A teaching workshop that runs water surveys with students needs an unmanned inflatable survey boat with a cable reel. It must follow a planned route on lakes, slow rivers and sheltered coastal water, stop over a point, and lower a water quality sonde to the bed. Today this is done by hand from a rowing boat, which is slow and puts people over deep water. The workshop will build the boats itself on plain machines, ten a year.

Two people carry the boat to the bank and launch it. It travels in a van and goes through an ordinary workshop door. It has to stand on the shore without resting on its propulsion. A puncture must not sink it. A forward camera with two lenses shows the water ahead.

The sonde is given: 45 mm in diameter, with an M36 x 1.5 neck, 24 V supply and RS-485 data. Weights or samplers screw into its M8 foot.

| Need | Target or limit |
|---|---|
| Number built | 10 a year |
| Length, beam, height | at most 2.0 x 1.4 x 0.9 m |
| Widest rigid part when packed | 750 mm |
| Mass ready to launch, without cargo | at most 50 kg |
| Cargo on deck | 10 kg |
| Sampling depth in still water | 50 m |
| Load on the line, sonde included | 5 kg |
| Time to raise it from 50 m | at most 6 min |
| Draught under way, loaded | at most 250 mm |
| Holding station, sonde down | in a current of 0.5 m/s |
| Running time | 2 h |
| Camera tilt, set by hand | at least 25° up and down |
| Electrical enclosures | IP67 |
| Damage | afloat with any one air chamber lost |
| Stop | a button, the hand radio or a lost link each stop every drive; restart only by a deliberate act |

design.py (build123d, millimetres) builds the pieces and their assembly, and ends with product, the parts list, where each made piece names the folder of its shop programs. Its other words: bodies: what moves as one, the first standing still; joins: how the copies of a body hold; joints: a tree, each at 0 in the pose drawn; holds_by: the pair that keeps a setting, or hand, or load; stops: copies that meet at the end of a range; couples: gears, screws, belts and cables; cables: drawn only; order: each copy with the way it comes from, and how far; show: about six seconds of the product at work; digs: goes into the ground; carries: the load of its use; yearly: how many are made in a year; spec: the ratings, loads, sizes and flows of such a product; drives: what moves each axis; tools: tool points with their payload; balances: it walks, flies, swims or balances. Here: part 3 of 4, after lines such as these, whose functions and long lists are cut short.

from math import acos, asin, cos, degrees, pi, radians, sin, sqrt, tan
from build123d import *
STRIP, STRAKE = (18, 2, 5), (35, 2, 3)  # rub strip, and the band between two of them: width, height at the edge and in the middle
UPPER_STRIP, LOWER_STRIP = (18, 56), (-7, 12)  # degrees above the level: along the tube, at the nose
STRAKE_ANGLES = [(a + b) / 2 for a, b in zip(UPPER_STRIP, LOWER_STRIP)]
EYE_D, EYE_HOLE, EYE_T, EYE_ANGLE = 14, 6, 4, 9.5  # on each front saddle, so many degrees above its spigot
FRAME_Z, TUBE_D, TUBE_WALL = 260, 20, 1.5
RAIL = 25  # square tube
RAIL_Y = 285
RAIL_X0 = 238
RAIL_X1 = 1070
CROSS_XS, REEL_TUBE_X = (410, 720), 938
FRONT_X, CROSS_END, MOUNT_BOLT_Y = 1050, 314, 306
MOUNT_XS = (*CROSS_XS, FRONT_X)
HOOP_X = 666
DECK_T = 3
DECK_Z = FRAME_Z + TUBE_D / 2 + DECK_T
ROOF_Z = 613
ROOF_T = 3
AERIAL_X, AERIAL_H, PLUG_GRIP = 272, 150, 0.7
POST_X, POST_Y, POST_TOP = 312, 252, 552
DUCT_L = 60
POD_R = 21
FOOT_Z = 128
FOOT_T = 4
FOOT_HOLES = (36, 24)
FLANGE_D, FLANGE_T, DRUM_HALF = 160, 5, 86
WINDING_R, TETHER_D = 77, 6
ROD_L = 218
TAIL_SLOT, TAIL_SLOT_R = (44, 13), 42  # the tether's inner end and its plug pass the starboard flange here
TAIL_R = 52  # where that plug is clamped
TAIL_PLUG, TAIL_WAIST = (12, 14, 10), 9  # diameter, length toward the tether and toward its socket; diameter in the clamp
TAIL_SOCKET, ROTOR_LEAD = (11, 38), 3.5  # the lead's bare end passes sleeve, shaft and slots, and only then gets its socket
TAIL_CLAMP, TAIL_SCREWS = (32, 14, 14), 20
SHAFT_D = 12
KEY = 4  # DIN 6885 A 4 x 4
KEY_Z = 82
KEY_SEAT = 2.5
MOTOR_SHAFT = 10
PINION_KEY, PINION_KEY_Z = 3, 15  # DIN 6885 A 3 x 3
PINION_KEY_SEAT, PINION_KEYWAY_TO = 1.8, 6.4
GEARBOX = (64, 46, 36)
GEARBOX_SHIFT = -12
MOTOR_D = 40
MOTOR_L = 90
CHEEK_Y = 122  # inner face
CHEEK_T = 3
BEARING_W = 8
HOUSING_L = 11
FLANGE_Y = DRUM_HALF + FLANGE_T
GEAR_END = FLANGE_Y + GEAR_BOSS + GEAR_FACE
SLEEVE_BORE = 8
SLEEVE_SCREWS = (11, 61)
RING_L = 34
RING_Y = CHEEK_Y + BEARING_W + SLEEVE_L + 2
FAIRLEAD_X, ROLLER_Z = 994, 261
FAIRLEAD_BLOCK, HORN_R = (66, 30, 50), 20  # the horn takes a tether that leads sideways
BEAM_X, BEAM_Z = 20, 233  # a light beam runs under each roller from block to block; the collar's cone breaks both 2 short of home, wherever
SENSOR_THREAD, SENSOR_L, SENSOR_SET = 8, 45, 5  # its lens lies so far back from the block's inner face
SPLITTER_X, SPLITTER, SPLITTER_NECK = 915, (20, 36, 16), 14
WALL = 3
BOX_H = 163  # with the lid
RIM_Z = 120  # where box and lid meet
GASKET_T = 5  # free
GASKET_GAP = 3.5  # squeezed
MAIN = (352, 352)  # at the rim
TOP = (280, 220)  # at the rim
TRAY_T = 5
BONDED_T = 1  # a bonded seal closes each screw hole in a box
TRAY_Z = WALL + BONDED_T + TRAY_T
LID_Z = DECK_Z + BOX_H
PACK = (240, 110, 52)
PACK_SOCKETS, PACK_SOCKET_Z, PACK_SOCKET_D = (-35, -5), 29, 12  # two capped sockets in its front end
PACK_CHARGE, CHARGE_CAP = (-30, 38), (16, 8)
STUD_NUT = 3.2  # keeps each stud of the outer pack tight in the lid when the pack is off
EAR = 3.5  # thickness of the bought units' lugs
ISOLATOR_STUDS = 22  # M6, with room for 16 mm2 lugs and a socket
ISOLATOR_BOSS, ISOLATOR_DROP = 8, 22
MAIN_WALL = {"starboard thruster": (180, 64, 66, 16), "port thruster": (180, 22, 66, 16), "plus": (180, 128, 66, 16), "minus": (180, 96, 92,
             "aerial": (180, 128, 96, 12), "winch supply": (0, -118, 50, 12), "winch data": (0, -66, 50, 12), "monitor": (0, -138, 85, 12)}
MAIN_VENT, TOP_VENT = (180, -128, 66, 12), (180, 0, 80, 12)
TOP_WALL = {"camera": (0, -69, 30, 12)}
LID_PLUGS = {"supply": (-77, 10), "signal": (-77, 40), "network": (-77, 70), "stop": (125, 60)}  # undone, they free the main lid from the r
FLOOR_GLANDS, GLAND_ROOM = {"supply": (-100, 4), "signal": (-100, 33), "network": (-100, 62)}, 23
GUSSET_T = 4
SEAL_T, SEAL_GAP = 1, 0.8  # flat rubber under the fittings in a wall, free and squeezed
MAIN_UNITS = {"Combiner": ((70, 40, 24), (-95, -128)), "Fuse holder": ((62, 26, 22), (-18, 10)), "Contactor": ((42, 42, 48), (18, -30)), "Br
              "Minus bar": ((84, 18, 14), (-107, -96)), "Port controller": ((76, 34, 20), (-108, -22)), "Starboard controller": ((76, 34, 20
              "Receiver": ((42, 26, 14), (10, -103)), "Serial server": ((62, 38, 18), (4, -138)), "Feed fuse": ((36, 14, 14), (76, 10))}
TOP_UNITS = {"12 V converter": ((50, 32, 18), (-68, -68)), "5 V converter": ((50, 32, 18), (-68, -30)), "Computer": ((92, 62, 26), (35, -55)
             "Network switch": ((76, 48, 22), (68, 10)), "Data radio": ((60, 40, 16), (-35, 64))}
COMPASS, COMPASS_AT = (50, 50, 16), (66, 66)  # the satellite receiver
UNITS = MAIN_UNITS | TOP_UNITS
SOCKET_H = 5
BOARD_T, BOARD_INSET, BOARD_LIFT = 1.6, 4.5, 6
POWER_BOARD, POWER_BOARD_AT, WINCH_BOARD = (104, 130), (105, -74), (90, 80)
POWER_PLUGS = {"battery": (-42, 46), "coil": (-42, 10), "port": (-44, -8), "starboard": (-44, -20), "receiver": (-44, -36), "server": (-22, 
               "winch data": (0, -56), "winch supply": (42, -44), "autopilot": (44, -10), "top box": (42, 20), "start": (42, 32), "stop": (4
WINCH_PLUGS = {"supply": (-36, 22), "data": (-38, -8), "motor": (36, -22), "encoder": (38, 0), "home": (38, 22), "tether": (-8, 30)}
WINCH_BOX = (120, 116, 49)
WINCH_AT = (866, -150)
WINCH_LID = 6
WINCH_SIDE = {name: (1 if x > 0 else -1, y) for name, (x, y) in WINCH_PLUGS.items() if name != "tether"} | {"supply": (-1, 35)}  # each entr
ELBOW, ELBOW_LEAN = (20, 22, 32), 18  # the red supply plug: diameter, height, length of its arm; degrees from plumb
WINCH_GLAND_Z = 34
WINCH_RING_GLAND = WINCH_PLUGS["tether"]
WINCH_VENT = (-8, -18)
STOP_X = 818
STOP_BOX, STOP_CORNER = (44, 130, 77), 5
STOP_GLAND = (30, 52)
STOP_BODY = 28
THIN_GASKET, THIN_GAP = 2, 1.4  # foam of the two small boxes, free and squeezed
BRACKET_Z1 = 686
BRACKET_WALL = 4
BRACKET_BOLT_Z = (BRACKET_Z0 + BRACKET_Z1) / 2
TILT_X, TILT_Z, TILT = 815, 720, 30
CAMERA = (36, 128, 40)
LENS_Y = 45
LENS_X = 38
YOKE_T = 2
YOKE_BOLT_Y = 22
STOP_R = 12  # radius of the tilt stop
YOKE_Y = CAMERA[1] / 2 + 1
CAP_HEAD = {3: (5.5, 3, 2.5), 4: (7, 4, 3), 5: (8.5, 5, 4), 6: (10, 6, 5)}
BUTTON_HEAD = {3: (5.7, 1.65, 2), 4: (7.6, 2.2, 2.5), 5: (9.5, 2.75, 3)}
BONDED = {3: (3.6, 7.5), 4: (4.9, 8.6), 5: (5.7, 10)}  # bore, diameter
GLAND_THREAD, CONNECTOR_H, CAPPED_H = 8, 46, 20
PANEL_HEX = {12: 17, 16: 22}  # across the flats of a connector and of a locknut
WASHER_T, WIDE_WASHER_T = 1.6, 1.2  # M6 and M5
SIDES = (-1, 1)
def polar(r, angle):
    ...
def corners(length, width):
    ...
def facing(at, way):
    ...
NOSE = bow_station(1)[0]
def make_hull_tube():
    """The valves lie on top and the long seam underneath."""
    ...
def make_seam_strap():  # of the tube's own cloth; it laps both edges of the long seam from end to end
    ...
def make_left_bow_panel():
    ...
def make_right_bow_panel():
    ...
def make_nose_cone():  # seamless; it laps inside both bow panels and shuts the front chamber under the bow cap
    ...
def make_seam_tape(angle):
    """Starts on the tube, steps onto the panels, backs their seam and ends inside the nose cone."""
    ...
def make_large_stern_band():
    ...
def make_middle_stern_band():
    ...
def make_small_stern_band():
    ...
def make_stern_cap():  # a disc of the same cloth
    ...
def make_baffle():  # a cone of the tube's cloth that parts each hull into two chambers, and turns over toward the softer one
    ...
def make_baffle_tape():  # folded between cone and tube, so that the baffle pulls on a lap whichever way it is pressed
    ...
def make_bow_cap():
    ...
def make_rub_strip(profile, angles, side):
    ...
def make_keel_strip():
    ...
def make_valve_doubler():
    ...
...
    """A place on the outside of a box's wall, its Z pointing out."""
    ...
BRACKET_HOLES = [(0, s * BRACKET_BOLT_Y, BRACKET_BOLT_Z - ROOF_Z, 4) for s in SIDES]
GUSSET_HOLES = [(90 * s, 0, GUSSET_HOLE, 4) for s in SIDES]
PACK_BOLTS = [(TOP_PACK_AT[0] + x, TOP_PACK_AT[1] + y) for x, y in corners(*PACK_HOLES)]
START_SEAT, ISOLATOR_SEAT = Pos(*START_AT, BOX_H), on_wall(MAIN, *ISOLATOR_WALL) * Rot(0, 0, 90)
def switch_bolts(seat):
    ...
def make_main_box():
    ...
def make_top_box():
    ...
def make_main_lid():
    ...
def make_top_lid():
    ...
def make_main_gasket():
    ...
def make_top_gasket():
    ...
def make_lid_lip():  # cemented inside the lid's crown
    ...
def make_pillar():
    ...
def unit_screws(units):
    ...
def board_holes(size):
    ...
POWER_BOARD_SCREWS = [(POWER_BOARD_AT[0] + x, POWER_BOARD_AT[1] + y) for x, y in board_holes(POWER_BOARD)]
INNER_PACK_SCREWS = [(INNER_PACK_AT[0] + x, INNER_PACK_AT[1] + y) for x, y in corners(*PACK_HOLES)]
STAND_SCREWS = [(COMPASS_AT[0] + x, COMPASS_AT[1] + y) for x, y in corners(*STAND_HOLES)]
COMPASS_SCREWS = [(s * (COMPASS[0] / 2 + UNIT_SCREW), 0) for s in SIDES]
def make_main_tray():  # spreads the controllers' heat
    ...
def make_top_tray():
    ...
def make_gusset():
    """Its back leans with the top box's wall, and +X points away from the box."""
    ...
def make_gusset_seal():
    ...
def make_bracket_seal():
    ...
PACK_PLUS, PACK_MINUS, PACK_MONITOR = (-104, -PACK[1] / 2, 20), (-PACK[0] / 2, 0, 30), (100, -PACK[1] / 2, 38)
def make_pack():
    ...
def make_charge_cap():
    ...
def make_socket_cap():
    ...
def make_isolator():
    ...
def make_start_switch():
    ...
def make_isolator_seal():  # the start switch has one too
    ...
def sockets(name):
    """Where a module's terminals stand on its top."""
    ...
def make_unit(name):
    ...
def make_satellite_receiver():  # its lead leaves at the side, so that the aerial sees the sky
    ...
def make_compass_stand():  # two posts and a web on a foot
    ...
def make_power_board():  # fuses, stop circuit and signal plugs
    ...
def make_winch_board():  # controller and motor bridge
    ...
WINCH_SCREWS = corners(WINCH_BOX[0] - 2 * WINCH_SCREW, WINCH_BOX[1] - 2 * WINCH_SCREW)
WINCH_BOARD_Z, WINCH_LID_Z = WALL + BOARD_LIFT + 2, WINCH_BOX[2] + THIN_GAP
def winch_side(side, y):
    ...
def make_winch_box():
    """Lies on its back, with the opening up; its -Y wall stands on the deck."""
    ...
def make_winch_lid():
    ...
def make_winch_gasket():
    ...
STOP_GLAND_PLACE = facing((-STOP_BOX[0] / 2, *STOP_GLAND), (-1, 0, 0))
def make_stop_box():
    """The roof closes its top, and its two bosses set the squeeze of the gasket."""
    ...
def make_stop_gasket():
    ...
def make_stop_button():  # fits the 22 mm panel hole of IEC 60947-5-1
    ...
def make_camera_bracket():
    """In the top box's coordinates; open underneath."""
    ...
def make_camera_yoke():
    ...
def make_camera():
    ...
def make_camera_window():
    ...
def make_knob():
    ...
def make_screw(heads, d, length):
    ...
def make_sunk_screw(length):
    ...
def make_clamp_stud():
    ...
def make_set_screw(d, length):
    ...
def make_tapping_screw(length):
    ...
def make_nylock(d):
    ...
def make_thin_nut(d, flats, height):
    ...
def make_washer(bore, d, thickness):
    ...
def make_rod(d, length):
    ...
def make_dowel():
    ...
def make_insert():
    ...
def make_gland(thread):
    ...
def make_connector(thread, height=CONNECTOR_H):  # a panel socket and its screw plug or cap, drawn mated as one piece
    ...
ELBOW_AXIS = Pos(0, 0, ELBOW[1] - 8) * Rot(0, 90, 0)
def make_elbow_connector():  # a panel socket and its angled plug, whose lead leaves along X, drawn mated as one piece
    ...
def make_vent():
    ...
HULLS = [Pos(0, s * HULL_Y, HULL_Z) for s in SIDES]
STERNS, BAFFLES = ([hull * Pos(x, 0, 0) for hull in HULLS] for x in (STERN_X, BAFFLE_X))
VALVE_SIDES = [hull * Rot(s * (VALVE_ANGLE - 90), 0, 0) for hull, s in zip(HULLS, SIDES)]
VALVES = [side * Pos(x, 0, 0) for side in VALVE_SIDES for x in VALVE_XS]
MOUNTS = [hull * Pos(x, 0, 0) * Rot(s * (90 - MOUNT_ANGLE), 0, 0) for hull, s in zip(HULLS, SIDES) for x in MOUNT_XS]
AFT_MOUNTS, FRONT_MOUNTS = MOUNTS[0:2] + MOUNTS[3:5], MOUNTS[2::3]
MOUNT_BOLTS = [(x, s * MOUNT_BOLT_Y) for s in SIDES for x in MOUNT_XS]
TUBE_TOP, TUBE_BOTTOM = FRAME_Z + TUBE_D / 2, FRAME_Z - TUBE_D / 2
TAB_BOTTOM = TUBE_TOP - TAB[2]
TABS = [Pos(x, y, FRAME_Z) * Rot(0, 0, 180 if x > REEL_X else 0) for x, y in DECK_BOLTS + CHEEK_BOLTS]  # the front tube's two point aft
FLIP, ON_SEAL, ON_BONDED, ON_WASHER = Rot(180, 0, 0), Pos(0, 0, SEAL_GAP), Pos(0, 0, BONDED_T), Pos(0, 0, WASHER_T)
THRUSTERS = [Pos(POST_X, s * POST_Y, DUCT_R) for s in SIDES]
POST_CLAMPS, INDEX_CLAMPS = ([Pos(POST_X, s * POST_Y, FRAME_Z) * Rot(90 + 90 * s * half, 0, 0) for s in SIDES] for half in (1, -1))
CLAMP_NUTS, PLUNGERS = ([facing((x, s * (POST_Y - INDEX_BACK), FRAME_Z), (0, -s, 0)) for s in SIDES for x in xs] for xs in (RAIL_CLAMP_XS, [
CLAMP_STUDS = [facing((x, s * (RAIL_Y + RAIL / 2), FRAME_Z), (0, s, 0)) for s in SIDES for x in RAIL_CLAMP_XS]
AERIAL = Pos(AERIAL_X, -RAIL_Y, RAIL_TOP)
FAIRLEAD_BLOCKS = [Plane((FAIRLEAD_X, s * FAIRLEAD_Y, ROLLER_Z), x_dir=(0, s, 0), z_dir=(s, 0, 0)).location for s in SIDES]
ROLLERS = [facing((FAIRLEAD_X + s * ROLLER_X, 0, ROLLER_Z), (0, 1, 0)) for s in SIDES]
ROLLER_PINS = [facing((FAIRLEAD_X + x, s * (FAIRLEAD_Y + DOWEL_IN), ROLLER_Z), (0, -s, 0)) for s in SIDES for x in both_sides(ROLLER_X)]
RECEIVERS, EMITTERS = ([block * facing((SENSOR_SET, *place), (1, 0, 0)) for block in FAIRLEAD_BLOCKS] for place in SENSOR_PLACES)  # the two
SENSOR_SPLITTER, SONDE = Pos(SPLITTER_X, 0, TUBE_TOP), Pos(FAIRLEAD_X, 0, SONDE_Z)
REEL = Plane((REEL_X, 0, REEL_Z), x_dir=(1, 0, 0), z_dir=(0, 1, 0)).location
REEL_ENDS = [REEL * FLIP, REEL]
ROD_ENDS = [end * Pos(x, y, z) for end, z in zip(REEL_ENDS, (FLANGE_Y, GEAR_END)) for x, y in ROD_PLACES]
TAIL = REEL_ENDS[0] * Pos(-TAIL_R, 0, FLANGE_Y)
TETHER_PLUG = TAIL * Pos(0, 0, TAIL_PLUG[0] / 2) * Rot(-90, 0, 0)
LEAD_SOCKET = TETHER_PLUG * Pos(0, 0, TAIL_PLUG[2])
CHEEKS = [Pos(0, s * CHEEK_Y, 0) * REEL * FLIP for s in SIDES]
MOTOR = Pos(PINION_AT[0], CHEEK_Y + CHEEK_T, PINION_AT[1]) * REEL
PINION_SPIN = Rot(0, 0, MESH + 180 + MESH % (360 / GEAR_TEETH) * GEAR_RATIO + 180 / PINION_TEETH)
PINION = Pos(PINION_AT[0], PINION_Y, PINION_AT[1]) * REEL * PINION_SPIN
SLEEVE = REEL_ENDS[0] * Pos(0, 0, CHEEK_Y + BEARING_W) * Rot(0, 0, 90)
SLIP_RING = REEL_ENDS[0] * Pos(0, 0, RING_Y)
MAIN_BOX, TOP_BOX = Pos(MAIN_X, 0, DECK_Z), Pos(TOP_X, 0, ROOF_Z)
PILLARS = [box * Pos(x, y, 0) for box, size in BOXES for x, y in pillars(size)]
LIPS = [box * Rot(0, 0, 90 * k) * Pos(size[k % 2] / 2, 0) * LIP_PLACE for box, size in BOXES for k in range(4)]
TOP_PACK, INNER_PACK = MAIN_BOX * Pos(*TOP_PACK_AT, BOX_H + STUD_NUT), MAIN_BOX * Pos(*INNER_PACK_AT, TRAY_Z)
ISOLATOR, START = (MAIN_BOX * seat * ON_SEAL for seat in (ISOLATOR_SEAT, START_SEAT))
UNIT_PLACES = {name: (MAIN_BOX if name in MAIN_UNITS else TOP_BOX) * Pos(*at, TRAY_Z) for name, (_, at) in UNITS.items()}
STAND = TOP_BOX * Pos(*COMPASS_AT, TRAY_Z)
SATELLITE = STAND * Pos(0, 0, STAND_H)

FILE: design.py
POWER = MAIN_BOX * Pos(*POWER_BOARD_AT, TRAY_Z + BOARD_LIFT)
WINCH = Plane((*WINCH_AT, DECK_Z + WINCH_BOX[1] / 2), x_dir=(0, 1, 0), z_dir=(1, 0, 0)).location
WINCH_FACE = WINCH * Pos(0, 0, WINCH_LID_Z + WINCH_LID)
STOP = Pos(STOP_X, 0, ROOF_Z - ROOF_T - STOP_BOX[2])
STOP_BUTTON = STOP * FLIP * ON_SEAL
TILT_AXIS = Pos(TILT_X, 0, TILT_Z)
PACK_STUDS = [MAIN_BOX * Pos(x, y, BOX_H) for x, y in PACK_BOLTS]
LUG_BOLTS = switch_bolts(MAIN_BOX * START_SEAT) + switch_bolts(MAIN_BOX * ISOLATOR_SEAT)
LUG_TOPS = [place * Pos(0, 0, lift + EAR) for places, lift in ((PACK_STUDS, STUD_NUT), (LUG_BOLTS, SEAL_GAP)) for place in places]
GUSSET_WALLS, BRACKET_WALLS = ([TOP_BOX * on_wall(TOP, *h) for h in holes] for holes in (GUSSET_HOLES, BRACKET_HOLES))

# Glands and connectors by the wall that holds them; Z points out of the box
GLANDS = {
    **{("main", name): MAIN_BOX * on_wall(MAIN, *g) for name, g in MAIN_WALL.items()},
    **{("lid", name): MAIN_BOX * Pos(*at, BOX_H) for name, at in LID_PLUGS.items()},
    **{("top", name): TOP_BOX * Pos(*at, 0) * FLIP for name, at in FLOOR_GLANDS.items()},
    ("top", "camera"): TOP_BOX * on_wall(TOP, *TOP_WALL["camera"]),
    **{("winch", name): WINCH * winch_side(*g) for name, g in WINCH_SIDE.items()},
    ("face", "tether"): WINCH_FACE * Pos(*WINCH_RING_GLAND),
    ("stop", "stop"): STOP * STOP_GLAND_PLACE,
}
GLANDS["winch", "supply"] = Plane(GLANDS["winch", "supply"].position, x_dir=(sin(radians(ELBOW_LEAN)), 0, -cos(radians(ELBOW_LEAN))), z_dir=(0, -1, 0)).location
LARGE_GLANDS = {key: place for key, place in GLANDS.items() if "thruster" in key[1]}
CONNECTORS = {key: GLANDS[key] for key in (*[("lid", name) for name in LID_PLUGS], ("main", "monitor"), ("main", "charge"), ("winch", "supply"))}
LARGE_CONNECTORS = {key: GLANDS[key] for key in (("main", "plus"), ("main", "minus"))}
SMALL_GLANDS = {key: place for key, place in GLANDS.items() if key not in LARGE_GLANDS | CONNECTORS | LARGE_CONNECTORS}
VENTS = {("main", "vent"): MAIN_BOX * on_wall(MAIN, *MAIN_VENT), ("top", "vent"): TOP_BOX * on_wall(TOP, *TOP_VENT), ("face", "vent"): WINCH_FACE * Pos(*WINCH_VENT)}


def inside(places):
    """The same places on the inner face of the wall."""
    return [place * Pos(0, 0, -WALL) * FLIP for place in places]


def at_height(places, z):
    return [Pos(x, y, z) for x, y in places]


def under(places, z):
    return [Pos(x, y, z) * FLIP for x, y in places]


if __name__ == "__main__":
    hull_tube, strap, left_panel, right_panel = make_hull_tube(), make_seam_strap(), make_left_bow_panel(), make_right_bow_panel()
    nose_cone, baffle, baffle_tape, bow_cap, saddle_eye = make_nose_cone(), make_baffle(), make_baffle_tape(), make_bow_cap(), make_saddle_eye()
    large_band, middle_band, small_band, stern_cap = make_large_stern_band(), make_middle_stern_band(), make_small_stern_band(), make_stern_cap()
    top_tape, keel_tape, keel_strip, doubler, valve, valve_nut = make_seam_tape(90), make_seam_tape(-90), make_keel_strip(), make_valve_doubler(), make_valve(), make_valve_nut()
    pad, saddle, spigot, rail, cross_tube, hoop, rail_plug = make_hull_pad(), make_saddle(), make_spigot(), make_side_rail(), make_cross_tube(), make_roof_hoop(), make_rail_plug()
    post, post_plug, foot_plate, clamp, crush_sleeve, thruster = make_post(), make_post_plug(), make_foot_plate(), make_post_clamp(), make_crush_sleeve(), make_thruster()
    index_clamp, plunger, stud, wing_nut = make_index_clamp(), make_index_plunger(), make_clamp_stud(), make_wing_nut()
    hub, housing, inner_ring, outer_ring, rod = make_drum_hub(), make_bearing_housing(), make_bearing_inner(), make_bearing_outer(), make_rod(5, ROD_L)
    block, roller, dowel, sunk_screw, insert, lip, socket_cap = make_fairlead_block(), make_fairlead_roller(), make_dowel(), make_sunk_screw(25), make_insert(), make_lid_lip(), make_socket_cap()
    torque_pin, pillar, pack, gusset, window, knob, vent = make_torque_pin(), make_pillar(), make_pack(), make_gusset(), make_camera_window(), make_knob(), make_vent()
    cap = {size: make_screw(CAP_HEAD, *size) for size in ((3, 6), (3, 8), (3, 12), (4, 8), (4, 12), (5, 20), (5, 30), (6, 12))}
    button = {size: make_screw(BUTTON_HEAD, *size) for size in ((4, 10), (4, 12), (4, 16), (4, 20), (5, 10), (5, 16), (5, 30))}
    nut4, nut5, nut6, stud_nut = make_nylock(4), make_nylock(5), make_nylock(6), make_thin_nut(4, 7, STUD_NUT)
    tapping = {length: make_tapping_screw(length) for length in (9.5, 13, 16)}
    bonded = {d: make_washer(*size, BONDED_T) for d, size in BONDED.items()}
    wide_pad, wide_saddle, bush, bolt_tab, wide_washer = make_wide_pad(), make_wide_saddle(), make_bolt_bush(), make_bolt_tab(), make_washer(5.3, 15, WIDE_WASHER_T)
    nylon_washer, steel_washer, board_spacer = make_washer(5.3, 10, 1), make_washer(6.4, 12, WASHER_T), make_washer(3.2, 6, BOARD_LIFT)
    small_gland, large_gland, small_locknut, large_locknut = make_gland(12), make_gland(16), make_thin_nut(12, PANEL_HEX[12], 4), make_thin_nut(16, PANEL_HEX[16], 5)
    small_seal, large_seal, gusset_seal, switch_seal = make_washer(12, 16, SEAL_T), make_washer(16, 20, SEAL_T), make_gusset_seal(), make_isolator_seal()

    sensor, sensor_nut = make_home_sensor(), make_thin_nut(SENSOR_THREAD, 13, 4)
    assembly = Compound(children=[
        *[side * hull_tube for side in VALVE_SIDES],  # Hull tube
        *[side * FLIP * strap for side in VALVE_SIDES],  # Seam strap
        *[hull * NOSE.location * left_panel for hull in HULLS],  # Left bow panel
        *[hull * NOSE.location * right_panel for hull in HULLS],  # Right bow panel
        *[hull * NOSE.location * nose_cone for hull in HULLS],  # Nose cone
        *[hull * top_tape for hull in HULLS],  # Top tape
        *[hull * keel_tape for hull in HULLS],  # Keel tape
        *[place * large_band for place in STERNS],  # Large stern band
        *[place * middle_band for place in STERNS],  # Middle stern band
        *[place * small_band for place in STERNS],  # Small stern band
        *[place * stern_cap for place in STERNS],  # Stern cap
        *[place * baffle for place in BAFFLES],  # Baffle
        *[place * baffle_tape for place in BAFFLES],  # Baffle tape
        *[hull * NOSE.location * bow_cap for hull in HULLS],  # Bow cap
        *[hull * keel_strip for hull in HULLS],  # Keel strip
        HULLS[0] * make_rub_strip(STRIP, UPPER_STRIP, -1),  # Starboard upper strip-1
        HULLS[0] * make_rub_strip(STRIP, LOWER_STRIP, -1),  # Starboard lower strip-1
        HULLS[0] * make_rub_strip(STRAKE, STRAKE_ANGLES, -1),  # Starboard strake-1
        HULLS[1] * make_rub_strip(STRIP, UPPER_STRIP, 1),  # Port upper strip-1
        HULLS[1] * make_rub_strip(STRIP, LOWER_STRIP, 1),  # Port lower strip-1
        HULLS[1] * make_rub_strip(STRAKE, STRAKE_ANGLES, 1),  # Port strake-1
        *[place * doubler for place in VALVES],  # Valve doubler
        *[place * valve for place in VALVES],  # Valve
        *[place * valve_nut for place in VALVES],  # Valve nut
        *[place * pad for place in FRONT_MOUNTS],  # Hull pad
        *[place * saddle for place in FRONT_MOUNTS],  # Saddle
        *[place * Rot(-s * EYE_ANGLE, 0, 0) * Plane.YZ.offset(-EYE_T / 2).location * saddle_eye for place, s in zip(FRONT_MOUNTS, SIDES)],  # Saddle eye
        *[place * wide_pad for place in AFT_MOUNTS],  # Wide pad
        *[place * wide_saddle for place in AFT_MOUNTS],  # Wide saddle
        *[Plane((x, s * CROSS_END, FRAME_Z), x_dir=(0, 0, 1), z_dir=(0, s, 0)) * spigot for s in SIDES for x in MOUNT_XS],  # Spigot
        *[place * cap[5, 30] for place in at_height(MOUNT_BOLTS, TUBE_TOP)],  # Mount bolt
        *[place * nut5 for place in under(MOUNT_BOLTS, TUBE_BOTTOM)],  # Mount nut
        *[Pos(0, s * RAIL_Y, FRAME_Z) * Rot(90 + 90 * s, 0, 0) * rail for s in SIDES],  # Side rail
        *[Pos(x, 0, FRAME_Z) * cross_tube for x in MOUNT_XS],  # Cross tube
        Pos(REEL_TUBE_X, 0, FRAME_Z) * make_reel_tube(),  # Reel tube-1
        *[Pos(HOOP_X, s * RAIL_Y, RAIL_TOP) * Rot(0, 0, 90 + 90 * s) * hoop for s in SIDES],  # Roof hoop
        *[place * bolt_tab for place in TABS],  # Bolt tab
        *[place * bush for place in at_height(ROOF_BOLTS, RAIL_TOP + HOOP_RISE)],  # Bolt bush
        *[Pos(x, s * RAIL_Y, FRAME_Z) * Rot(0, 90 * way, 0) * rail_plug for x, way in zip((RAIL_X0, RAIL_X1), SIDES) for s in SIDES],  # Rail plug
        AERIAL * make_aerial(),  # Aerial-1
        AERIAL * Pos(0, 0, -RAIL) * FLIP * nut5,  # Aerial nut-1
        Pos(0, 0, TUBE_TOP) * make_deck(),  # Deck-1
        *[place * button[5, 16] for place in at_height(DECK_BOLTS, DECK_Z)],  # Deck bolt
        *[place * nut5 for place in under(DECK_BOLTS, TAB_BOTTOM)],  # Deck nut
        Pos(0, 0, ROOF_Z) * make_roof(),  # Roof-1
        *[place * button[5, 30] for place in at_height(ROOF_BOLTS, ROOF_Z)],  # Roof bolt
        *[place * nut5 for place in under(ROOF_BOLTS, ROOF_Z - ROOF_T - TUBE_D)],  # Roof nut
        *[place * clamp for place in POST_CLAMPS],  # Post clamp
        *[place * index_clamp for place in INDEX_CLAMPS],  # Index clamp
        *[place * plunger for place in PLUNGERS],  # Index plunger
        *[place * crush_sleeve for place in (*CLAMP_STUDS, AERIAL)],  # Crush sleeve
        *[place * ON_WASHER * stud for place in CLAMP_STUDS],  # Clamp stud
        *[place * steel_washer for place in CLAMP_STUDS + CLAMP_NUTS],  # Clamp washer
        *[place * ON_WASHER * wing_nut for place in CLAMP_NUTS[0::2]],  # Clamp nut
        *[place * ON_WASHER * nut6 for place in CLAMP_NUTS[1::2]],  # Clamp lock nut
        *[Pos(POST_X, s * POST_Y, FOOT_Z + FOOT_T) * post for s in SIDES],  # Post
        *[Pos(POST_X, s * POST_Y, POST_TOP) * post_plug for s in SIDES],  # Post plug
        *[Pos(POST_X, s * POST_Y, FOOT_Z) * foot_plate for s in SIDES],  # Foot plate
        *[Pos(POST_X + x, s * POST_Y + y, FOOT_Z + FOOT_T) * cap[4, 12] for s in SIDES for x, y in corners(*FOOT_HOLES)],  # Thruster screw
        *[place * thruster for place in THRUSTERS],  # Thruster
        THRUSTERS[0] * make_propeller(1),  # Starboard propeller-1
        THRUSTERS[1] * make_propeller(-1),  # Port propeller-1
        CHEEKS[0] * make_ring_cheek(),  # Ring cheek-1
        CHEEKS[1] * make_drive_cheek(),  # Drive cheek-1
        *[place * cap[5, 20] for place in under(CHEEK_BOLTS, TAB_BOTTOM)],  # Cheek bolt
        *[place * nut5 for place in at_height(CHEEK_BOLTS, DECK_Z + CHEEK_T)],  # Cheek nut
        *[end * Pos(0, 0, CHEEK_Y) * housing for end in REEL_ENDS],  # Bearing housing
        *[end * Pos(x, y, CHEEK_Y) * FLIP * button[4, 10] for end in REEL_ENDS for x, y in HOUSING_SCREWS],  # Housing screw
        *[end * Pos(0, 0, CHEEK_Y) * outer_ring for end in REEL_ENDS],  # Bearing outer ring
        *[end * Pos(0, 0, CHEEK_Y) * inner_ring for end in REEL_ENDS],  # Bearing inner ring
        REEL * make_reel_shaft(),  # Reel shaft-1
        REEL * Pos(SHAFT_D / 2 - KEY_SEAT, 0, KEY_Z) * make_key(KEY),  # Key-1
        REEL * make_drum_core(),  # Drum core-1
        *[end * Pos(0, 0, DRUM_HALF) * hub for end in REEL_ENDS],  # Drum hub
        REEL_ENDS[0] * Pos(0, 0, DRUM_HALF) * make_lead_flange(),  # Lead flange-1
        REEL_ENDS[1] * Pos(0, 0, DRUM_HALF) * make_drum_flange(),  # Drum flange-1
        TETHER_PLUG * make_tether_plug(),  # Tether plug-1
        LEAD_SOCKET * make_lead_socket(),  # Lead socket-1
        TAIL * make_plug_clamp(),  # Plug clamp-1
        *[REEL_ENDS[0] * place * sunk_screw for place in under(TAIL_SCREW_PLACES, DRUM_HALF)],  # Plug clamp screw
        *[REEL_ENDS[0] * place * nut4 for place in at_height(TAIL_SCREW_PLACES, FLANGE_Y + TAIL_CLAMP[2])],  # Plug clamp nut
        REEL * Pos(0, 0, FLANGE_Y) * make_drum_gear(),  # Drum gear-1
        *[REEL * Pos(x, y, (GEAR_END - FLANGE_Y + ROD_L) / 2) * rod for x, y in ROD_PLACES],  # Tie rod
        *[place * wide_washer for place in ROD_ENDS],  # Tie rod washer
        *[place * Pos(0, 0, WIDE_WASHER_T) * nut5 for place in ROD_ENDS],  # Tie rod nut
        REEL * make_winding(),  # Tether-1
        REEL * Pos(0, 0, GEAR_END) * make_gear_spacer(),  # Gear spacer-1
        REEL_ENDS[0] * Pos(0, 0, FLANGE_Y) * make_lead_spacer(),  # Lead spacer-1
        REEL * Pos(0, 0, CHEEK_Y + BEARING_W) * make_washer(6.4, 18, WASHER_T),  # Shaft washer-1
        REEL * Pos(0, 0, CHEEK_Y + BEARING_W + WASHER_T) * cap[6, 12],  # Shaft screw-1
        SLEEVE * make_ring_sleeve(),  # Ring sleeve-1
        SLEEVE * facing((SHAFT_D / 2 + 4, 0, SLEEVE_SCREWS[0]), (1, 0, 0)) * make_set_screw(4, 4),  # Sleeve set screw-1
        SLEEVE * facing((SLEEVE_BORE / 2 - 0.02 + 6, 0, SLEEVE_SCREWS[1]), (1, 0, 0)) * make_set_screw(4, 6),  # Rotor set screw-1
        SLIP_RING * make_slip_ring(),  # Slip ring-1
        SLIP_RING * make_slip_ring_rotor(),  # Slip ring rotor-1
        *[REEL_ENDS[0] * place * torque_pin for place in at_height(TORQUE_PINS, CHEEK_Y + HOUSING_L)],  # Torque pin
        MOTOR * make_gearmotor(),  # Gearmotor-1
        MOTOR * PINION_SPIN * make_gearmotor_shaft(),  # Gearmotor shaft-1
        *[CHEEKS[1] * Pos(x, y, 0) * button[4, 10] for x, y in MOTOR_SCREWS],  # Gearmotor screw
        PINION * make_pinion(),  # Pinion-1
        PINION * Pos(MOTOR_SHAFT / 2 - PINION_KEY_SEAT, 0, PINION_KEY_Z) * make_key(PINION_KEY),  # Pinion key-1
        PINION * facing((MOTOR_SHAFT / 2 - PINION_KEY_SEAT + PINION_KEY + 6, 0, PINION_SCREW_Z), (1, 0, 0)) * make_set_screw(5, 6),  # Pinion set screw-1
        CHEEKS[1] * make_gear_guard(),  # Gear guard-1
        *[CHEEKS[1] * Pos(x, y, -CHEEK_T) * FLIP * tapping[13] for x, y in GUARD_PLACES],  # Guard screw
        *[place * block for place in FAIRLEAD_BLOCKS],  # Fairlead block
        *[place * dowel for place in ROLLER_PINS],  # Roller pin
        *[place * roller for place in ROLLERS],  # Fairlead roller
        *[place * button[5, 16] for place in at_height(FAIRLEAD_SCREWS, DECK_Z)],  # Fairlead screw
        *[place * sensor for place in RECEIVERS],  # Home sensor
        *[place * sensor for place in EMITTERS],  # Home emitter
        *[place * Pos(0, 0, FAIRLEAD_BLOCK[1] - SENSOR_SET) * sensor_nut for place in RECEIVERS + EMITTERS],  # Sensor nut
        SENSOR_SPLITTER * make_sensor_splitter(),  # Sensor splitter-1
        SENSOR_SPLITTER * Pos(0, 0, DECK_T) * make_thin_nut(12, 17, 4),  # Splitter nut-1
        SONDE * make_sonde_collar(),  # Sonde collar-1
        SONDE * make_sonde(),  # Sonde-1
        MAIN_BOX * make_main_box(),  # Main box-1
        MAIN_BOX * make_main_lid(),  # Main lid-1
        MAIN_BOX * Pos(0, 0, RIM_Z + GASKET_GAP - GASKET_T) * make_main_gasket(),  # Main gasket-1
        MAIN_BOX * Pos(0, 0, TRAY_Z - TRAY_T) * make_main_tray(),  # Main tray-1
        TOP_BOX * make_top_box(),  # Top box-1
        TOP_BOX * make_top_lid(),  # Top lid-1
        TOP_BOX * Pos(0, 0, RIM_Z + GASKET_GAP - GASKET_T) * make_top_gasket(),  # Top gasket-1
        TOP_BOX * Pos(0, 0, TRAY_Z - TRAY_T) * make_top_tray(),  # Top tray-1
        *[place * lip for place in LIPS],  # Lid lip
        *[place * Pos(0, 0, WALL) * bonded[5] for place in PILLARS],  # Floor seal
        *[place * Pos(0, 0, TRAY_Z) * bonded[5] for place in PILLARS],  # Pillar seal
        *[place * Pos(0, 0, TRAY_Z) * ON_BONDED * pillar for place in PILLARS],  # Pillar
        *[place * Pos(0, 0, -DECK_T if k < 4 else -ROOF_T) * FLIP * cap[5, 20] for k, place in enumerate(PILLARS)],  # Box bolt
        *[place * Pos(0, 0, BOX_H) * bonded[5] for place in PILLARS],  # Sealing washer
        *[place * Pos(0, 0, BOX_H) * ON_BONDED * button[5, 16] for place in PILLARS],  # Lid screw
        *[place * ON_SEAL * small_gland for place in SMALL_GLANDS.values()],  # Gland
        *[place * small_seal for place in SMALL_GLANDS.values()],  # Gland seal
        *[place * small_locknut for place in inside(SMALL_GLANDS.values())],  # Gland nut
        *[place * ON_SEAL * large_gland for place in LARGE_GLANDS.values()],  # Large gland
        *[place * large_seal for place in LARGE_GLANDS.values()],  # Large gland seal
        *[place * large_locknut for place in inside(LARGE_GLANDS.values())],  # Large gland nut
        CONNECTORS["lid", "supply"] * ON_SEAL * make_connector(12),  # Lid supply connector-1
        CONNECTORS["lid", "signal"] * ON_SEAL * make_connector(12),  # Lid signal connector-1
        CONNECTORS["lid", "network"] * ON_SEAL * make_connector(12),  # Lid network connector-1
        CONNECTORS["lid", "stop"] * ON_SEAL * make_connector(12),  # Lid stop connector-1
        CONNECTORS["main", "monitor"] * ON_SEAL * make_connector(12),  # Main monitor connector-1
        CONNECTORS["main", "charge"] * ON_SEAL * make_connector(12, CAPPED_H),  # Main charge connector-1
        CONNECTORS["winch", "supply"] * ON_SEAL * make_elbow_connector(),  # Winch supply connector-1
        *[place * small_seal for place in CONNECTORS.values()],  # Connector seal
        *[place * small_locknut for place in inside(CONNECTORS.values())],  # Connector nut
        LARGE_CONNECTORS["main", "plus"] * ON_SEAL * make_connector(16),  # Main plus connector-1
        LARGE_CONNECTORS["main", "minus"] * ON_SEAL * make_connector(16),  # Main minus connector-1
        *[place * large_seal for place in LARGE_CONNECTORS.values()],  # Large connector seal
        *[place * large_locknut for place in inside(LARGE_CONNECTORS.values())],  # Large connector nut
        *[place * ON_SEAL * vent for place in VENTS.values()],  # Vent
        *[place * small_seal for place in VENTS.values()],  # Vent seal
        *[place * small_locknut for place in inside(VENTS.values())],  # Vent nut
        *[place * pack for place in (TOP_PACK, INNER_PACK)],  # Battery pack
        *[place * facing((PACK[0] / 2 - SOCKET_H, y, PACK_SOCKET_Z), (1, 0, 0)) * socket_cap for place in (TOP_PACK, INNER_PACK) for y in PACK_SOCKETS],  # Socket cap
        TOP_PACK * Pos(*PACK_CHARGE, PACK[2]) * make_charge_cap(),  # Charge cap-1
        *[MAIN_BOX * place * cap[4, 8] for place in at_height(INNER_PACK_SCREWS, TRAY_Z + EAR)],  # Pack screw
        ISOLATOR * make_isolator(),  # Isolator-1
        START * make_start_switch(),  # Start switch-1
        *[MAIN_BOX * seat * switch_seal for seat in (ISOLATOR_SEAT, START_SEAT)],  # Isolator seal
        *[place * bonded[4] for place in inside(PACK_STUDS + LUG_BOLTS + BRACKET_WALLS + GUSSET_WALLS)],  # Wall bolt seal
        *[place * ON_BONDED * button[4, 20] for place in inside(PACK_STUDS)],  # Pack stud
        *[place * stud_nut for place in PACK_STUDS],  # Stud nut
        *[place * ON_BONDED * button[4, 16] for place in inside(LUG_BOLTS)],  # Lug bolt
        *[place * nut4 for place in LUG_TOPS],  # Lug nut
        UNIT_PLACES["Combiner"] * make_unit("Combiner"),  # Combiner-1
        UNIT_PLACES["Fuse holder"] * make_unit("Fuse holder"),  # Fuse holder-1
        UNIT_PLACES["Contactor"] * make_unit("Contactor"),  # Contactor-1
        UNIT_PLACES["Branch fuses"] * make_unit("Branch fuses"),  # Branch fuses-1
        UNIT_PLACES["Minus bar"] * make_unit("Minus bar"),  # Minus bar-1
        UNIT_PLACES["Port controller"] * make_unit("Port controller"),  # Port controller-1
        UNIT_PLACES["Starboard controller"] * make_unit("Starboard controller"),  # Starboard controller-1
        UNIT_PLACES["Receiver"] * make_unit("Receiver"),  # Receiver-1
        UNIT_PLACES["Serial server"] * make_unit("Serial server"),  # Serial server-1
        UNIT_PLACES["Feed fuse"] * make_unit("Feed fuse"),  # Feed fuse-1
        UNIT_PLACES["12 V converter"] * make_unit("12 V converter"),  # 12 V converter-1
        UNIT_PLACES["5 V converter"] * make_unit("5 V converter"),  # 5 V converter-1
        UNIT_PLACES["Computer"] * make_unit("Computer"),  # Computer-1
        UNIT_PLACES["Autopilot"] * make_unit("Autopilot"),  # Autopilot-1
        UNIT_PLACES["Network switch"] * make_unit("Network switch"),  # Network switch-1
        UNIT_PLACES["Data radio"] * make_unit("Data radio"),  # Data radio-1
        STAND * make_compass_stand(),  # Compass stand-1
        *[TOP_BOX * place * cap[3, 8] for place in at_height(STAND_SCREWS, TRAY_Z + WALL)],  # Stand screw
        SATELLITE * make_satellite_receiver(),  # Satellite receiver-1
        *[SATELLITE * place * tapping[13] for place in at_height(COMPASS_SCREWS, EAR)],  # Compass screw
        *[box * place * cap[3, 8] for box, units in ((MAIN_BOX, MAIN_UNITS), (TOP_BOX, TOP_UNITS)) for place in at_height(unit_screws(units), TRAY_Z + EAR)],  # Module screw
        POWER * make_power_board(),  # Power board-1
        *[MAIN_BOX * place * board_spacer for place in at_height(POWER_BOARD_SCREWS, TRAY_Z)],  # Board spacer
        *[POWER * place * cap[3, 12] for place in at_height(board_holes(POWER_BOARD), BOARD_T)],  # Power board screw
        WINCH * make_winch_box(),  # Winch box-1
        WINCH * Pos(0, 0, WINCH_LID_Z) * make_winch_lid(),  # Winch lid-1
        WINCH * Pos(0, 0, WINCH_LID_Z - THIN_GASKET) * make_winch_gasket(),  # Winch gasket-1
        *[place * bonded[3] for place in [WINCH_FACE * Pos(x, y) for x, y in WINCH_SCREWS] + at_height(STOP_SCREWS, ROOF_Z)],  # Screw seal
        *[WINCH_FACE * Pos(x, y) * ON_BONDED * tapping[16] for x, y in WINCH_SCREWS],  # Winch lid screw
        WINCH * Pos(0, 0, WINCH_BOARD_Z) * make_winch_board(),  # Winch board-1
        *[WINCH * place * tapping[9.5] for place in at_height(board_holes(WINCH_BOARD), WINCH_BOARD_Z + BOARD_T)],  # Winch board screw
        *[place * insert for place in under(WINCH_FEET, DECK_Z)],  # Winch box insert
        *[place * button[5, 10] for place in under(WINCH_FEET, TUBE_TOP)],  # Winch box bolt
        STOP * make_stop_box(),  # Stop box-1
        STOP * Pos(0, 0, STOP_BOX[2] - THIN_GASKET) * make_stop_gasket(),  # Stop gasket-1
        STOP * FLIP * make_washer(22, 29, SEAL_T),  # Stop button seal-1
        STOP_BUTTON * make_stop_button(),  # Stop button-1
        STOP * Pos(0, 0, WALL) * make_thin_nut(22, 26, 4),  # Stop button nut-1
        *[place * ON_BONDED * tapping[13] for place in at_height(STOP_SCREWS, ROOF_Z)],  # Stop box screw
        *[TOP_BOX * Rot(0, 0, 90 * s) * Pos(GUSSET_Y, 0) * gusset for s in SIDES],  # Gusset
        *[wall * gusset_seal for wall in GUSSET_WALLS],  # Gusset seal
        *[place * button[4, 16] for place in (*at_height(GUSSET_FEET, ROOF_Z + GUSSET_T), *[wall * ON_BONDED for wall in inside(GUSSET_WALLS)])],  # Gusset bolt
        *[place * nut4 for place in (*under(GUSSET_FEET, ROOF_Z - ROOF_T), *[wall * ON_SEAL * Pos(0, 0, GUSSET_T) for wall in GUSSET_WALLS])],  # Gusset nut
        TOP_BOX * make_camera_bracket(),  # Camera bracket-1
        TOP_BOX * on_wall(TOP, 0, 0, BRACKET_BOLT_Z - ROOF_Z) * make_bracket_seal(),  # Bracket seal-1
        *[wall * ON_BONDED * button[4, 16] for wall in inside(BRACKET_WALLS)],  # Bracket bolt
        *[wall * ON_SEAL * Pos(0, 0, BRACKET_WALL) * nut4 for wall in BRACKET_WALLS],  # Bracket nut
        TILT_AXIS * make_camera_yoke(),  # Camera yoke-1
        *[Pos(TILT_X, s * YOKE_BOLT_Y, BRACKET_Z1 + YOKE_T) * button[4, 12] for s in SIDES],  # Yoke bolt
        *[Pos(TILT_X, s * YOKE_BOLT_Y, BRACKET_Z1 - BRACKET_WALL) * FLIP * nut4 for s in SIDES],  # Yoke nut
        TILT_AXIS * make_camera(),  # Camera-1
        *[TILT_AXIS * facing((LENS_X - 3, s * LENS_Y, 0), (1, 0, 0)) * window for s in SIDES],  # Camera window
        *[TILT_AXIS * facing((0, s * CAMERA[1] / 2, 0), (0, s, 0)) * nylon_washer for s in SIDES],  # Friction washer
        *[TILT_AXIS * facing((0, s * (YOKE_Y + YOKE_T), 0), (0, s, 0)) * knob for s in SIDES],  # Clamp knob
        TILT_AXIS * facing((0, -CAMERA[1] / 2, STOP_R), (0, -1, 0)) * cap[3, 6],  # Tilt stop-1
    ])


# Cables

BEND = 3.15  # radius in diameters


def point(place, x=0, y=0, z=0):
    return (place * Pos(x, y, z)).position


def level(p, z):
    return Vector(p.X, p.Y, z)


def socket(name, k):
    return point(UNIT_PLACES[name], *sockets(name)[k], UNITS[name][0][2] + SOCKET_H)


def power_plug(name):
    return point(POWER, *POWER_PLUGS[name], BOARD_T)


def winch_plug(name):
    """From above a plug of the winch board down onto it."""
    return [point(WINCH, *WINCH_PLUGS[name], z) for z in (WINCH_GLAND_Z, WINCH_BOARD_Z + BOARD_T)]


def gland(wall, name, *distances):
    """Points on a gland's axis, outside its wall (positive) or inside."""
    return [point(GLANDS[wall, name], z=d) for d in distances]


def drop(end, z):
    return [level(end, z), end]


def arch(start, end, z):
    return [start, level(start, z), *drop(end, z)]


def lead(d, colour, *corners, body="frame", first=None, last=None):
    """A cable along straight runs, with a bend of a little over three diameters at each corner."""
    points = [Vector(p) for p in corners]
    ways = [(b - a).normalized() for a, b in zip(points, points[1:])]
    through = [(points[0], ways[0])]
    for corner, before, after in zip(points[1:], ways, ways[1:]):
        reach = BEND * d * tan(radians(before.get_angle(after)) / 2)
        through += [(corner - before * reach, before), (corner + after * reach, after)]
    through.append((points[-1], ways[-1]))
    kept = [through[0]] + [b for a, b in zip(through, through[1:]) if (b[0] - a[0]).length > 0.5]
    bodies = [first or body] + [body] * (len(kept) - 2) + [last or body]
    return {"d": d, "finish": f"{colour} plastic", "through": [[b, [round(v, 2) for v in p], [round(v, 4) for v in way]] for b, (p, way) in zip(bodies, kept)]}


def thruster_lead(side, name, controller):
    """It hangs in a loop behind the deck, which lets the post be raised."""
    boss = point(THRUSTERS[side > 0], DUCT_L / 2 + 12, 0, POD_R + 4)
    outside, end = gland("main", name, 62)[0], socket(controller, 0)
    return lead(9, "black", boss, level(boss, 165), (outside.X, side * 190, 225), level(outside, 235), outside, *gland("main", name, outside.X + 62 - end.X), end)

def sensor_lead(place):
    """Aft under the reel tube, then up and along it to the splitter; the front sensor's lead runs outside the other."""
    end = point(place, z=SENSOR_L)
    side, lane = (1 if end.Y > 0 else -1), (5 if end.X > FAIRLEAD_X else -5)
    x, y = SPLITTER_X - lane, end.Y + side * (20 + lane)
    return lead(3, "black", end, (end.X, y, BEAM_Z), (x, y, BEAM_Z), (x, side * 110, FRAME_Z), (x, side * SPLITTER[1] / 2, FRAME_Z))


def wall_leads(d, colour, name, outside, depth, *inner):
    """One lead to a connector in the main box's wall, and one on from it inside."""
    return [lead(d, colour, *outside, *gland("main", name, CONNECTOR_H + max(25, 3.5 * d), CONNECTOR_H + SEAL_GAP)), lead(d, colour, *gland("main", name, SEAL_GAP - GLAND_THREAD, -depth), *inner)]


def lid_leads(d, colour, name, plug, z, *outside):
    """One lead down to a connector in the main lid, and one on from it to a plug inside."""
    return [lead(d, colour, *outside, *gland("lid", name, CONNECTOR_H + 18, CONNECTOR_H + SEAL_GAP)), lead(d, colour, *gland("lid", name, SEAL_GAP - GLAND_THREAD, z - LID_Z), *drop(plug, z))]


def roof_leads(name, colour, start, plug, z):
    """From the top box down to the main box."""
    return lid_leads(5, colour, name, plug, z, start, level(start, 700), *gland("top", name, -87, 50))


PLUS, MINUS, MONITOR = ([point(pack, *terminal) for pack in (TOP_PACK, INNER_PACK)] for terminal in (PACK_PLUS, PACK_MINUS, PACK_MONITOR))
STUDS = [[point(ISOLATOR, s * ISOLATOR_STUDS / 2, 0, -ISOLATOR_DROP - run) for run in (0, 30)] for s in (1, -1)]  # each stud's end, and a corner ahead of it
MOTOR_END = [point(MOTOR, GEARBOX_SHIFT + 2 - GEARBOX[0] / 2 - MOTOR_L, 8 * s, MOTOR_D / 2 + 1) for s in SIDES]
TETHER_LEAN = 28  # degrees from plumb, between a full drum and the aft roller
TETHER_BEND = Vector(FAIRLEAD_X, 0, ROLLER_Z + BEND * TETHER_D * tan(radians(TETHER_LEAN / 2)))
TETHER_EXIT = Vector(FAIRLEAD_X, 0, ROLLER_Z - TETHER_D / 2)
CHARGE = point(INNER_PACK, *PACK_CHARGE, PACK[2] + SOCKET_H)
ELBOW_END = [point(GLANDS["winch", "supply"] * ON_SEAL * ELBOW_AXIS, z=ELBOW[2] + beyond) for beyond in (40, 0)]
COMPASS_END = [point(SATELLITE, 0, -COMPASS[1] / 2 - beyond, COMPASS[2] / 2) for beyond in (0, 12)]
SPLITTER_END, TAIL_Z = point(SENSOR_SPLITTER, z=SPLITTER_NECK), FLANGE_Y + TAIL_PLUG[0] / 2

# Rail 22.2 V, 30 Ah: two packs of 6S, each with protection, thermistor, sense lead and a 100 A fuse at its terminal. They feed a diode combiner, so that neither feeds the other
#   or an open plug. It draws from the fuller pack, so either one alone carries the whole 76 A: pack, plugs and diode bear 100 A, and the leads are 16 mm2.
#   The outer pack unplugs and lifts off its studs; the inner one is charged through a capped socket in the aft wall. The autopilot reads each pack's voltage and temperature.
#   Trunk, 16 mm2: isolator, 100 A fuse, contactor. Behind the contactor: a 40 A fuse and 6 mm2 to each thruster controller, which is set to 35 A.
#   With the isolator off every fuse in the box and every lead to the lid is dead; ahead of it all terminals are covered.
#   Ahead of the contactor, behind a 10 A feed fuse: the power board, with fuses of 5 A for the top box; 2 A for the coils, the serial server and its own 5 V;
#   0.5 A for the winch controller; 0.2 A for the sonde alone; and 5 A behind a relay for the winch bridge, which is held to 3.5 A by its current sense.
#   All power wire is tinned and good for 105 C: 130, 60 and 45 A at 16, 6 and 4 mm2.
# Rail 12 V, 5 A (converter in the top box): network switch, which feeds the camera, and data radio.
# Rail 5 V, 5 A (converter in the top box): computer, and by USB the autopilot and satellite receiver. All supplies in the top box are twisted pairs.
# Rails 5 V, 0.5 A (one on each board): receiver; winch controller and encoder. The light barriers take 22.2 V from the winch board, through a fuse of their own.
# Thrusters: controller, lead of 3 x 4 mm2; pulses come from the autopilot by the signal cable and the power board.
# Reel motor, Hall encoder, light barriers: winch board, a lead each. The worm is the brake. A snag slips the clutch; the encoder, on the output, counts it, and the boat stops.
# Home: the barriers' outputs lie in parallel, so it takes both beams to signal; the tether can break only one. The reel creeps the last 0.2 m, stops on the signal and zeroes its count.
# Sonde, by RS-485: tether, plug and socket on the drum, the rotor's lead in the hollow shaft, slip ring, winch board, data cable, power board, serial server, network cable.
# Stop: the button and the receiver's fail-safe output both lie in the coil circuit of a self-holding relay, the contactor and the winch relay. Once dropped, they stay out until
#   a fresh turn of the start switch or the hand radio's start output, which counts only if contactor and winch relay both read back as open.
#   Autopilot and winch controller stay on and see the stop on a line of its own: they clear their commands, and need new ones after a start.
# A pair or a cable of several cores is drawn as one lead, without its end plugs and ties
# Only thin leads with plugs go to the main lid. They have 300 mm to spare, so that it lifts 60 and slides aft until those plugs lie open; drawn without that loop
CABLES = [
    lead(TETHER_D, "black", point(REEL, *polar(WINDING_R - 2, 180 - TETHER_LEAN)), TETHER_BEND, TETHER_EXIT, point(SONDE), last="sonde"),
    *wall_leads(9, "red", "plus", [PLUS[0], (PLUS[0].X, -190, PLUS[0].Z), (PLUS[0].X, -190, 302), (267, -190, 302)], 52.5, socket("Combiner", 0)),
    *wall_leads(9, "black", "minus", [MINUS[0], (265, MINUS[0].Y, MINUS[0].Z)], 47, socket("Minus bar", 1)),
    lead(9, "red", PLUS[1], (PLUS[1].X, 1, PLUS[1].Z), (PLUS[1].X, 1, 372), *drop(socket("Combiner", 2), 372)),
    lead(9, "black", MINUS[1], (378, MINUS[1].Y, MINUS[1].Z), (378, MINUS[1].Y, 398), *drop(socket("Minus bar", 2), 398)),
    lead(5, "orange", *gland("main", "charge", SEAL_GAP - GLAND_THREAD, -60), *drop(CHARGE, 362)),
    lead(3, "black", *arch(socket("Combiner", 1), socket("Minus bar", 3), 325)),
    lead(9, "red", *STUDS[0], level(STUDS[0][1], 387), *drop(socket("Combiner", 3), 387)),
    lead(9, "red", *STUDS[1], level(STUDS[1][1], 387), *drop(socket("Fuse holder", 1), 387)),
    lead(9, "red", *arch(socket("Fuse holder", 0), socket("Contactor", 0), 364)),
    lead(9, "red", *arch(socket("Contactor", 1), socket("Branch fuses", 1), 364)),
    lead(6, "red", *arch(socket("Branch fuses", 2), socket("Port controller", 3), 329)),
    lead(6, "red", *arch(socket("Branch fuses", 0), socket("Starboard controller", 3), 329)),
    lead(6, "black", *arch(socket("Minus bar", 4), socket("Port controller", 2), 340)),
    lead(6, "black", *arch(socket("Minus bar", 0), socket("Starboard controller", 2), 328)),
    thruster_lead(-1, "starboard thruster", "Starboard controller"),
    thruster_lead(1, "port thruster", "Port controller"),
    lead(4, "red", *arch(socket("Contactor", 0), socket("Feed fuse", 1), 349)),
    lead(3, "red", *arch(socket("Feed fuse", 0), power_plug("battery") + (0, 2, 0), 325)),
    lead(3, "black", socket("Minus bar", 5), level(socket("Minus bar", 5), 315), (562, -84, 315), *drop(power_plug("battery") - (0, 2, 0), 315)),
    lead(4, "grey", *arch(socket("Contactor", 2), power_plug("coil"), 348)),
    lead(3, "white", *arch(power_plug("port"), socket("Port controller", 1), 352)),
    lead(3, "white", *arch(power_plug("starboard"), socket("Starboard controller", 1), 348)),
    lead(4, "grey", *arch(power_plug("receiver"), socket("Receiver", 1), 319)),
    lead(4, "grey", *arch(power_plug("server"), socket("Serial server", 1), 322)),
    lead(3, "black", (AERIAL_X, 8 - RAIL_Y, RAIL_TOP + 7), (AERIAL_X, -255, RAIL_TOP + 7), (255, -205, 362), *gland("main", "aerial", 55, -25), (420, -150, 360), *drop(socket("Receiver", 0), 350)),
    *wall_leads(4, "purple", "monitor", [MONITOR[0], (MONITOR[0].X, -150, MONITOR[0].Z), (612, -188, 440), (612, -188, 376), (762, -188, 356)], 28, *drop(power_plug("monitor"), 359)),
    lead(4, "purple", MONITOR[1], (MONITOR[1].X, 10, MONITOR[1].Z), (MONITOR[1].X, 10, 350), *drop(power_plug("monitor") + (-5, 0, 0), 350)),
    *lid_leads(4, "grey", "stop", power_plug("stop"), LID_Z - 40, point(STOP_BUTTON, z=-STOP_BODY), point(STOP, z=STOP_GLAND[1]), *gland("stop", "stop", -17, 50)),
    lead(3, "yellow", point(START, z=-ISOLATOR_DROP), level(point(START), 384), *drop(power_plug("start"), 384)),
    *roof_leads("supply", "red", socket("12 V converter", 0), power_plug("top box"), 407),
    *roof_leads("signal", "purple", socket("Autopilot", 1), power_plug("autopilot"), 401),
    *roof_leads("network", "grey", socket("Network switch", 0), socket("Serial server", 0), 396),
    lead(5, "red", power_plug("winch supply"), *gland("main", "winch supply", -25, 50), (840, -260, 297), (ELBOW_END[0].X, -260, 297), *ELBOW_END),
    lead(3, "red", *gland("winch", "supply", SEAL_GAP - GLAND_THREAD, -12), *winch_plug("supply")),
    lead(5, "black", *reversed(drop(power_plug("winch data"), 325)), *gland("main", "winch data", -30, 70), (845, -252, 322), *gland("winch", "data", 42), *winch_plug("data")),
    lead(6, "black", MOTOR_END[1], MOTOR_END[1] - (30, 0, 0), (802, 20, 308), *gland("winch", "motor", 50), *winch_plug("motor")),
    lead(4, "grey", MOTOR_END[0], MOTOR_END[0] - (30, 0, 0), (802, 20, 330), *gland("winch", "encoder", 50), *winch_plug("encoder")),
    lead(4, "black", SPLITTER_END, level(SPLITTER_END, 353), *gland("winch", "home", 50), *winch_plug("home")),
    *[sensor_lead(place) for place in RECEIVERS + EMITTERS],
    lead(4, "black", point(SLIP_RING, z=RING_L), point(SLIP_RING, z=RING_L + 22), (975, -254, 360), *gland("face", "tether", 48), winch_plug("tether")[1]),
    lead(ROTOR_LEAD, "black", point(LEAD_SOCKET, z=TAIL_SOCKET[1]),
         *[point(REEL_ENDS[0], *p) for p in ((-TAIL_R, 60, TAIL_Z), (-12, 60, 102), (30, 22, 105), (30, 0, 105), (0, 0, 113), (0, 0, RING_Y - 12))], body="drum"),
    lead(TETHER_D, "black", point(TETHER_PLUG, z=-TAIL_PLUG[1]),
         *[point(REEL_ENDS[0], x, -TAIL_SLOT_R, z) for x, z in ((-TAIL_R, TAIL_Z), (-24, TAIL_Z), (TAIL_SLOT[0] / 2 - 2, DRUM_HALF - TETHER_D / 2))], body="drum"),
    lead(4, "black", point(TILT_AXIS, -CAMERA[0] / 2, -40), point(TILT_AXIS, -52, -40), (765, -69, 696), *gland("top", "camera", 42, -25), (698, -69, 685), *drop(socket("Network switch", 4), 685), first="camera"),
    lead(3, "red", *arch(socket("12 V converter", 1), socket("5 V converter", 0), 662)),
    lead(3, "red", *arch(socket("12 V converter", 2), socket("Data radio", 0), 675)),
    lead(3, "red", *arch(socket("12 V converter", 3), socket("Network switch", 1), 682)),
    lead(3, "red", *arch(socket("5 V converter", 1), socket("Computer", 0), 668)),
    lead(4, "grey", *arch(socket("Computer", 1), socket("Autopilot", 2), 672)),
    lead(4, "blue", *arch(socket("Computer", 2), socket("Network switch", 3), 670)),
    lead(4, "blue", *arch(socket("Data radio", 1), socket("Network switch", 2), 676)),
    lead(3, "black", *COMPASS_END, level(COMPASS_END[1], 660), (550, 34, 660), *drop(socket("Autopilot", 0), 660)),
]


# Assembly

X, Y, Z = Vector(1, 0, 0), Vector(0, 1, 0), Vector(0, 0, 1)


def copies(name, first, last=None):
    return [f"{name}-{k}" for k in range(first, (last or first) + 1)]


def put(names, way=Z, travel=60):
    return {"put": [names] if isinstance(names, str) else names, "from": [round(v, 4) for v in way], "travel": travel}


def slip(names, *moves):
    return {"put": [names] if isinstance(names, str) else names, "path": [[round(v, 2) for v in move] for move in moves]}


def group(name, *steps):
    return {"group": name, "steps": list(steps)}


def outward(place):
    return point(place, z=1) - point(place)


def fittings(wall):
    """Glands, connectors and vents of one wall go in from outside, their locknuts from inside."""
    steps = []
    for name, places in (("Gland", SMALL_GLANDS), ("Large gland", LARGE_GLANDS), ("Connector", CONNECTORS), ("Large connector", LARGE_CONNECTORS), ("Vent", VENTS)):
        for k, (key, place) in enumerate(places.items(), 1):
            if key[0] == wall:
                fitting = f"{wall.title()} {key[1]} connector-1" if "connector" in name.lower() else f"{name}-{k}"
                steps += [put(f"{name} seal-{k}", outward(place), 40), put(fitting, outward(place), 40), put(f"{name} nut-{k}", -outward(place), 12)]
    return steps


def lips(first):
    return [put(f"Lid lip-{k + 1}", outward(LIPS[k]), 20) for k in range(first - 1, first + 3)]


def mount_pieces(k):
    """Pad, saddle and spigot of a hull's three mounts, from the stern forward."""
    seats = [(f"Wide pad-{m}", f"Wide saddle-{m}") for m in (2 * k - 1, 2 * k)] + [(f"Hull pad-{k}", f"Saddle-{k}")]
    return [(*seat, pin) for seat, pin in zip(seats, copies("Spigot", 3 * k - 2, 3 * k))]


def rub_strips(name):
    return [f"{name.title()} {piece}-1" for piece in ("upper strip", "lower strip", "strake")]


def stern_pieces(k):
    """From the tip forward; each laps under the next."""
    return [f"Stern cap-{k}", *[f"{size} stern band-{k}" for size in ("Small", "Middle", "Large")]]


def hull_steps(k, side, name):
    valves, mounts = (2 * k - 1, 2 * k), mount_pieces(k)
    out, inboard = outward(VALVE_SIDES[k - 1]), outward(MOUNTS[3 * k - 1])
    return [
        *[group(f"{name} mount {m}", put(plate), put(pin, -side * Y), *[put(f"Saddle eye-{k}", -side * Y)] * (m == len(mounts))) for m, (_, plate, pin) in enumerate(mounts, 1)],
        group(f"{name} bow", put(f"Nose cone-{k}"), put([f"Top tape-{k}", f"Keel tape-{k}"], -NOSE.z_dir), put(f"Left bow panel-{k}", Y, 200), put(f"Right bow panel-{k}", -Y, 200)),
        group(f"{name} stern", *[put(piece, -X, 150) for piece in stern_pieces(k)]),
        group(f"{name} hull", put(f"Hull tube-{k}"), put(f"Seam strap-{k}", -out), put(f"Baffle-{k}", X, 600), put(f"Baffle tape-{k}", -X, 700),
              *[step for v, way in zip(valves, (-X, X)) for step in (slip(f"Valve doubler-{v}", out * -30, way * 600), put(f"Valve-{v}", out), slip(f"Valve nut-{v}", out * -45, way * 600))],
              put(f"@{name} stern", -X), put(f"@{name} bow", X, 250), put(f"Bow cap-{k}", NOSE.z_dir, 120), put(f"Keel strip-{k}", -Z, 250), put(rub_strips(name), side * Y, 200),
              put([cloth for cloth, *_ in mounts], inboard), *[put(f"@{name} mount {m}", inboard) for m in (1, 2, 3)]),
    ]


def hull_joins(k, name):
    tube, cone, panels, tapes = f"Hull tube-{k}", f"Nose cone-{k}", [f"Left bow panel-{k}", f"Right bow panel-{k}"], [f"Top tape-{k}", f"Keel tape-{k}"]
    stern, baffle = stern_pieces(k), (f"Baffle-{k}", f"Baffle tape-{k}")
    on_tube = [f"Seam strap-{k}", stern[-1], *baffle, *panels, *tapes, f"Keel strip-{k}", *rub_strips(name), *copies("Valve doubler", 2 * k - 1, 2 * k)]
    pairs = [(piece, tube) for piece in on_tube] + [(piece, panel) for panel in panels for piece in (cone, *tapes, f"Bow cap-{k}")] + [(tape, cone) for tape in tapes]
    pairs += [pair for cloth, plate, _ in mount_pieces(k) for pair in ((cloth, tube), (plate, cloth))] + [baffle, *zip(stern, stern[1:])]
    return [[a, b, "glue"] for a, b in pairs] + [[pin, plate, "weld"] for _, plate, pin in mount_pieces(k)] + [[f"Saddle eye-{k}", f"Saddle-{k}", "weld"]]


ORDER = [
    put("Side rail-1"), put([*copies("Cross tube", 1, 3), "Reel tube-1"], Y), put("Side rail-2", Y), put(copies("Roof hoop", 1, 2)), put(copies("Bolt tab", 1, 10), Z, 25), put(copies("Bolt bush", 1, 6), Z, 25),
    put(copies("Rail plug", 1, 2), -X), put(copies("Rail plug", 3, 4), X), put("Crush sleeve-5"), put("Aerial-1"), put("Aerial nut-1", -Z),
    slip("Deck-1", Z * 20, X * 800), put(copies("Deck bolt", 1, 6), Z, 40), put(copies("Deck nut", 1, 6), -Z),
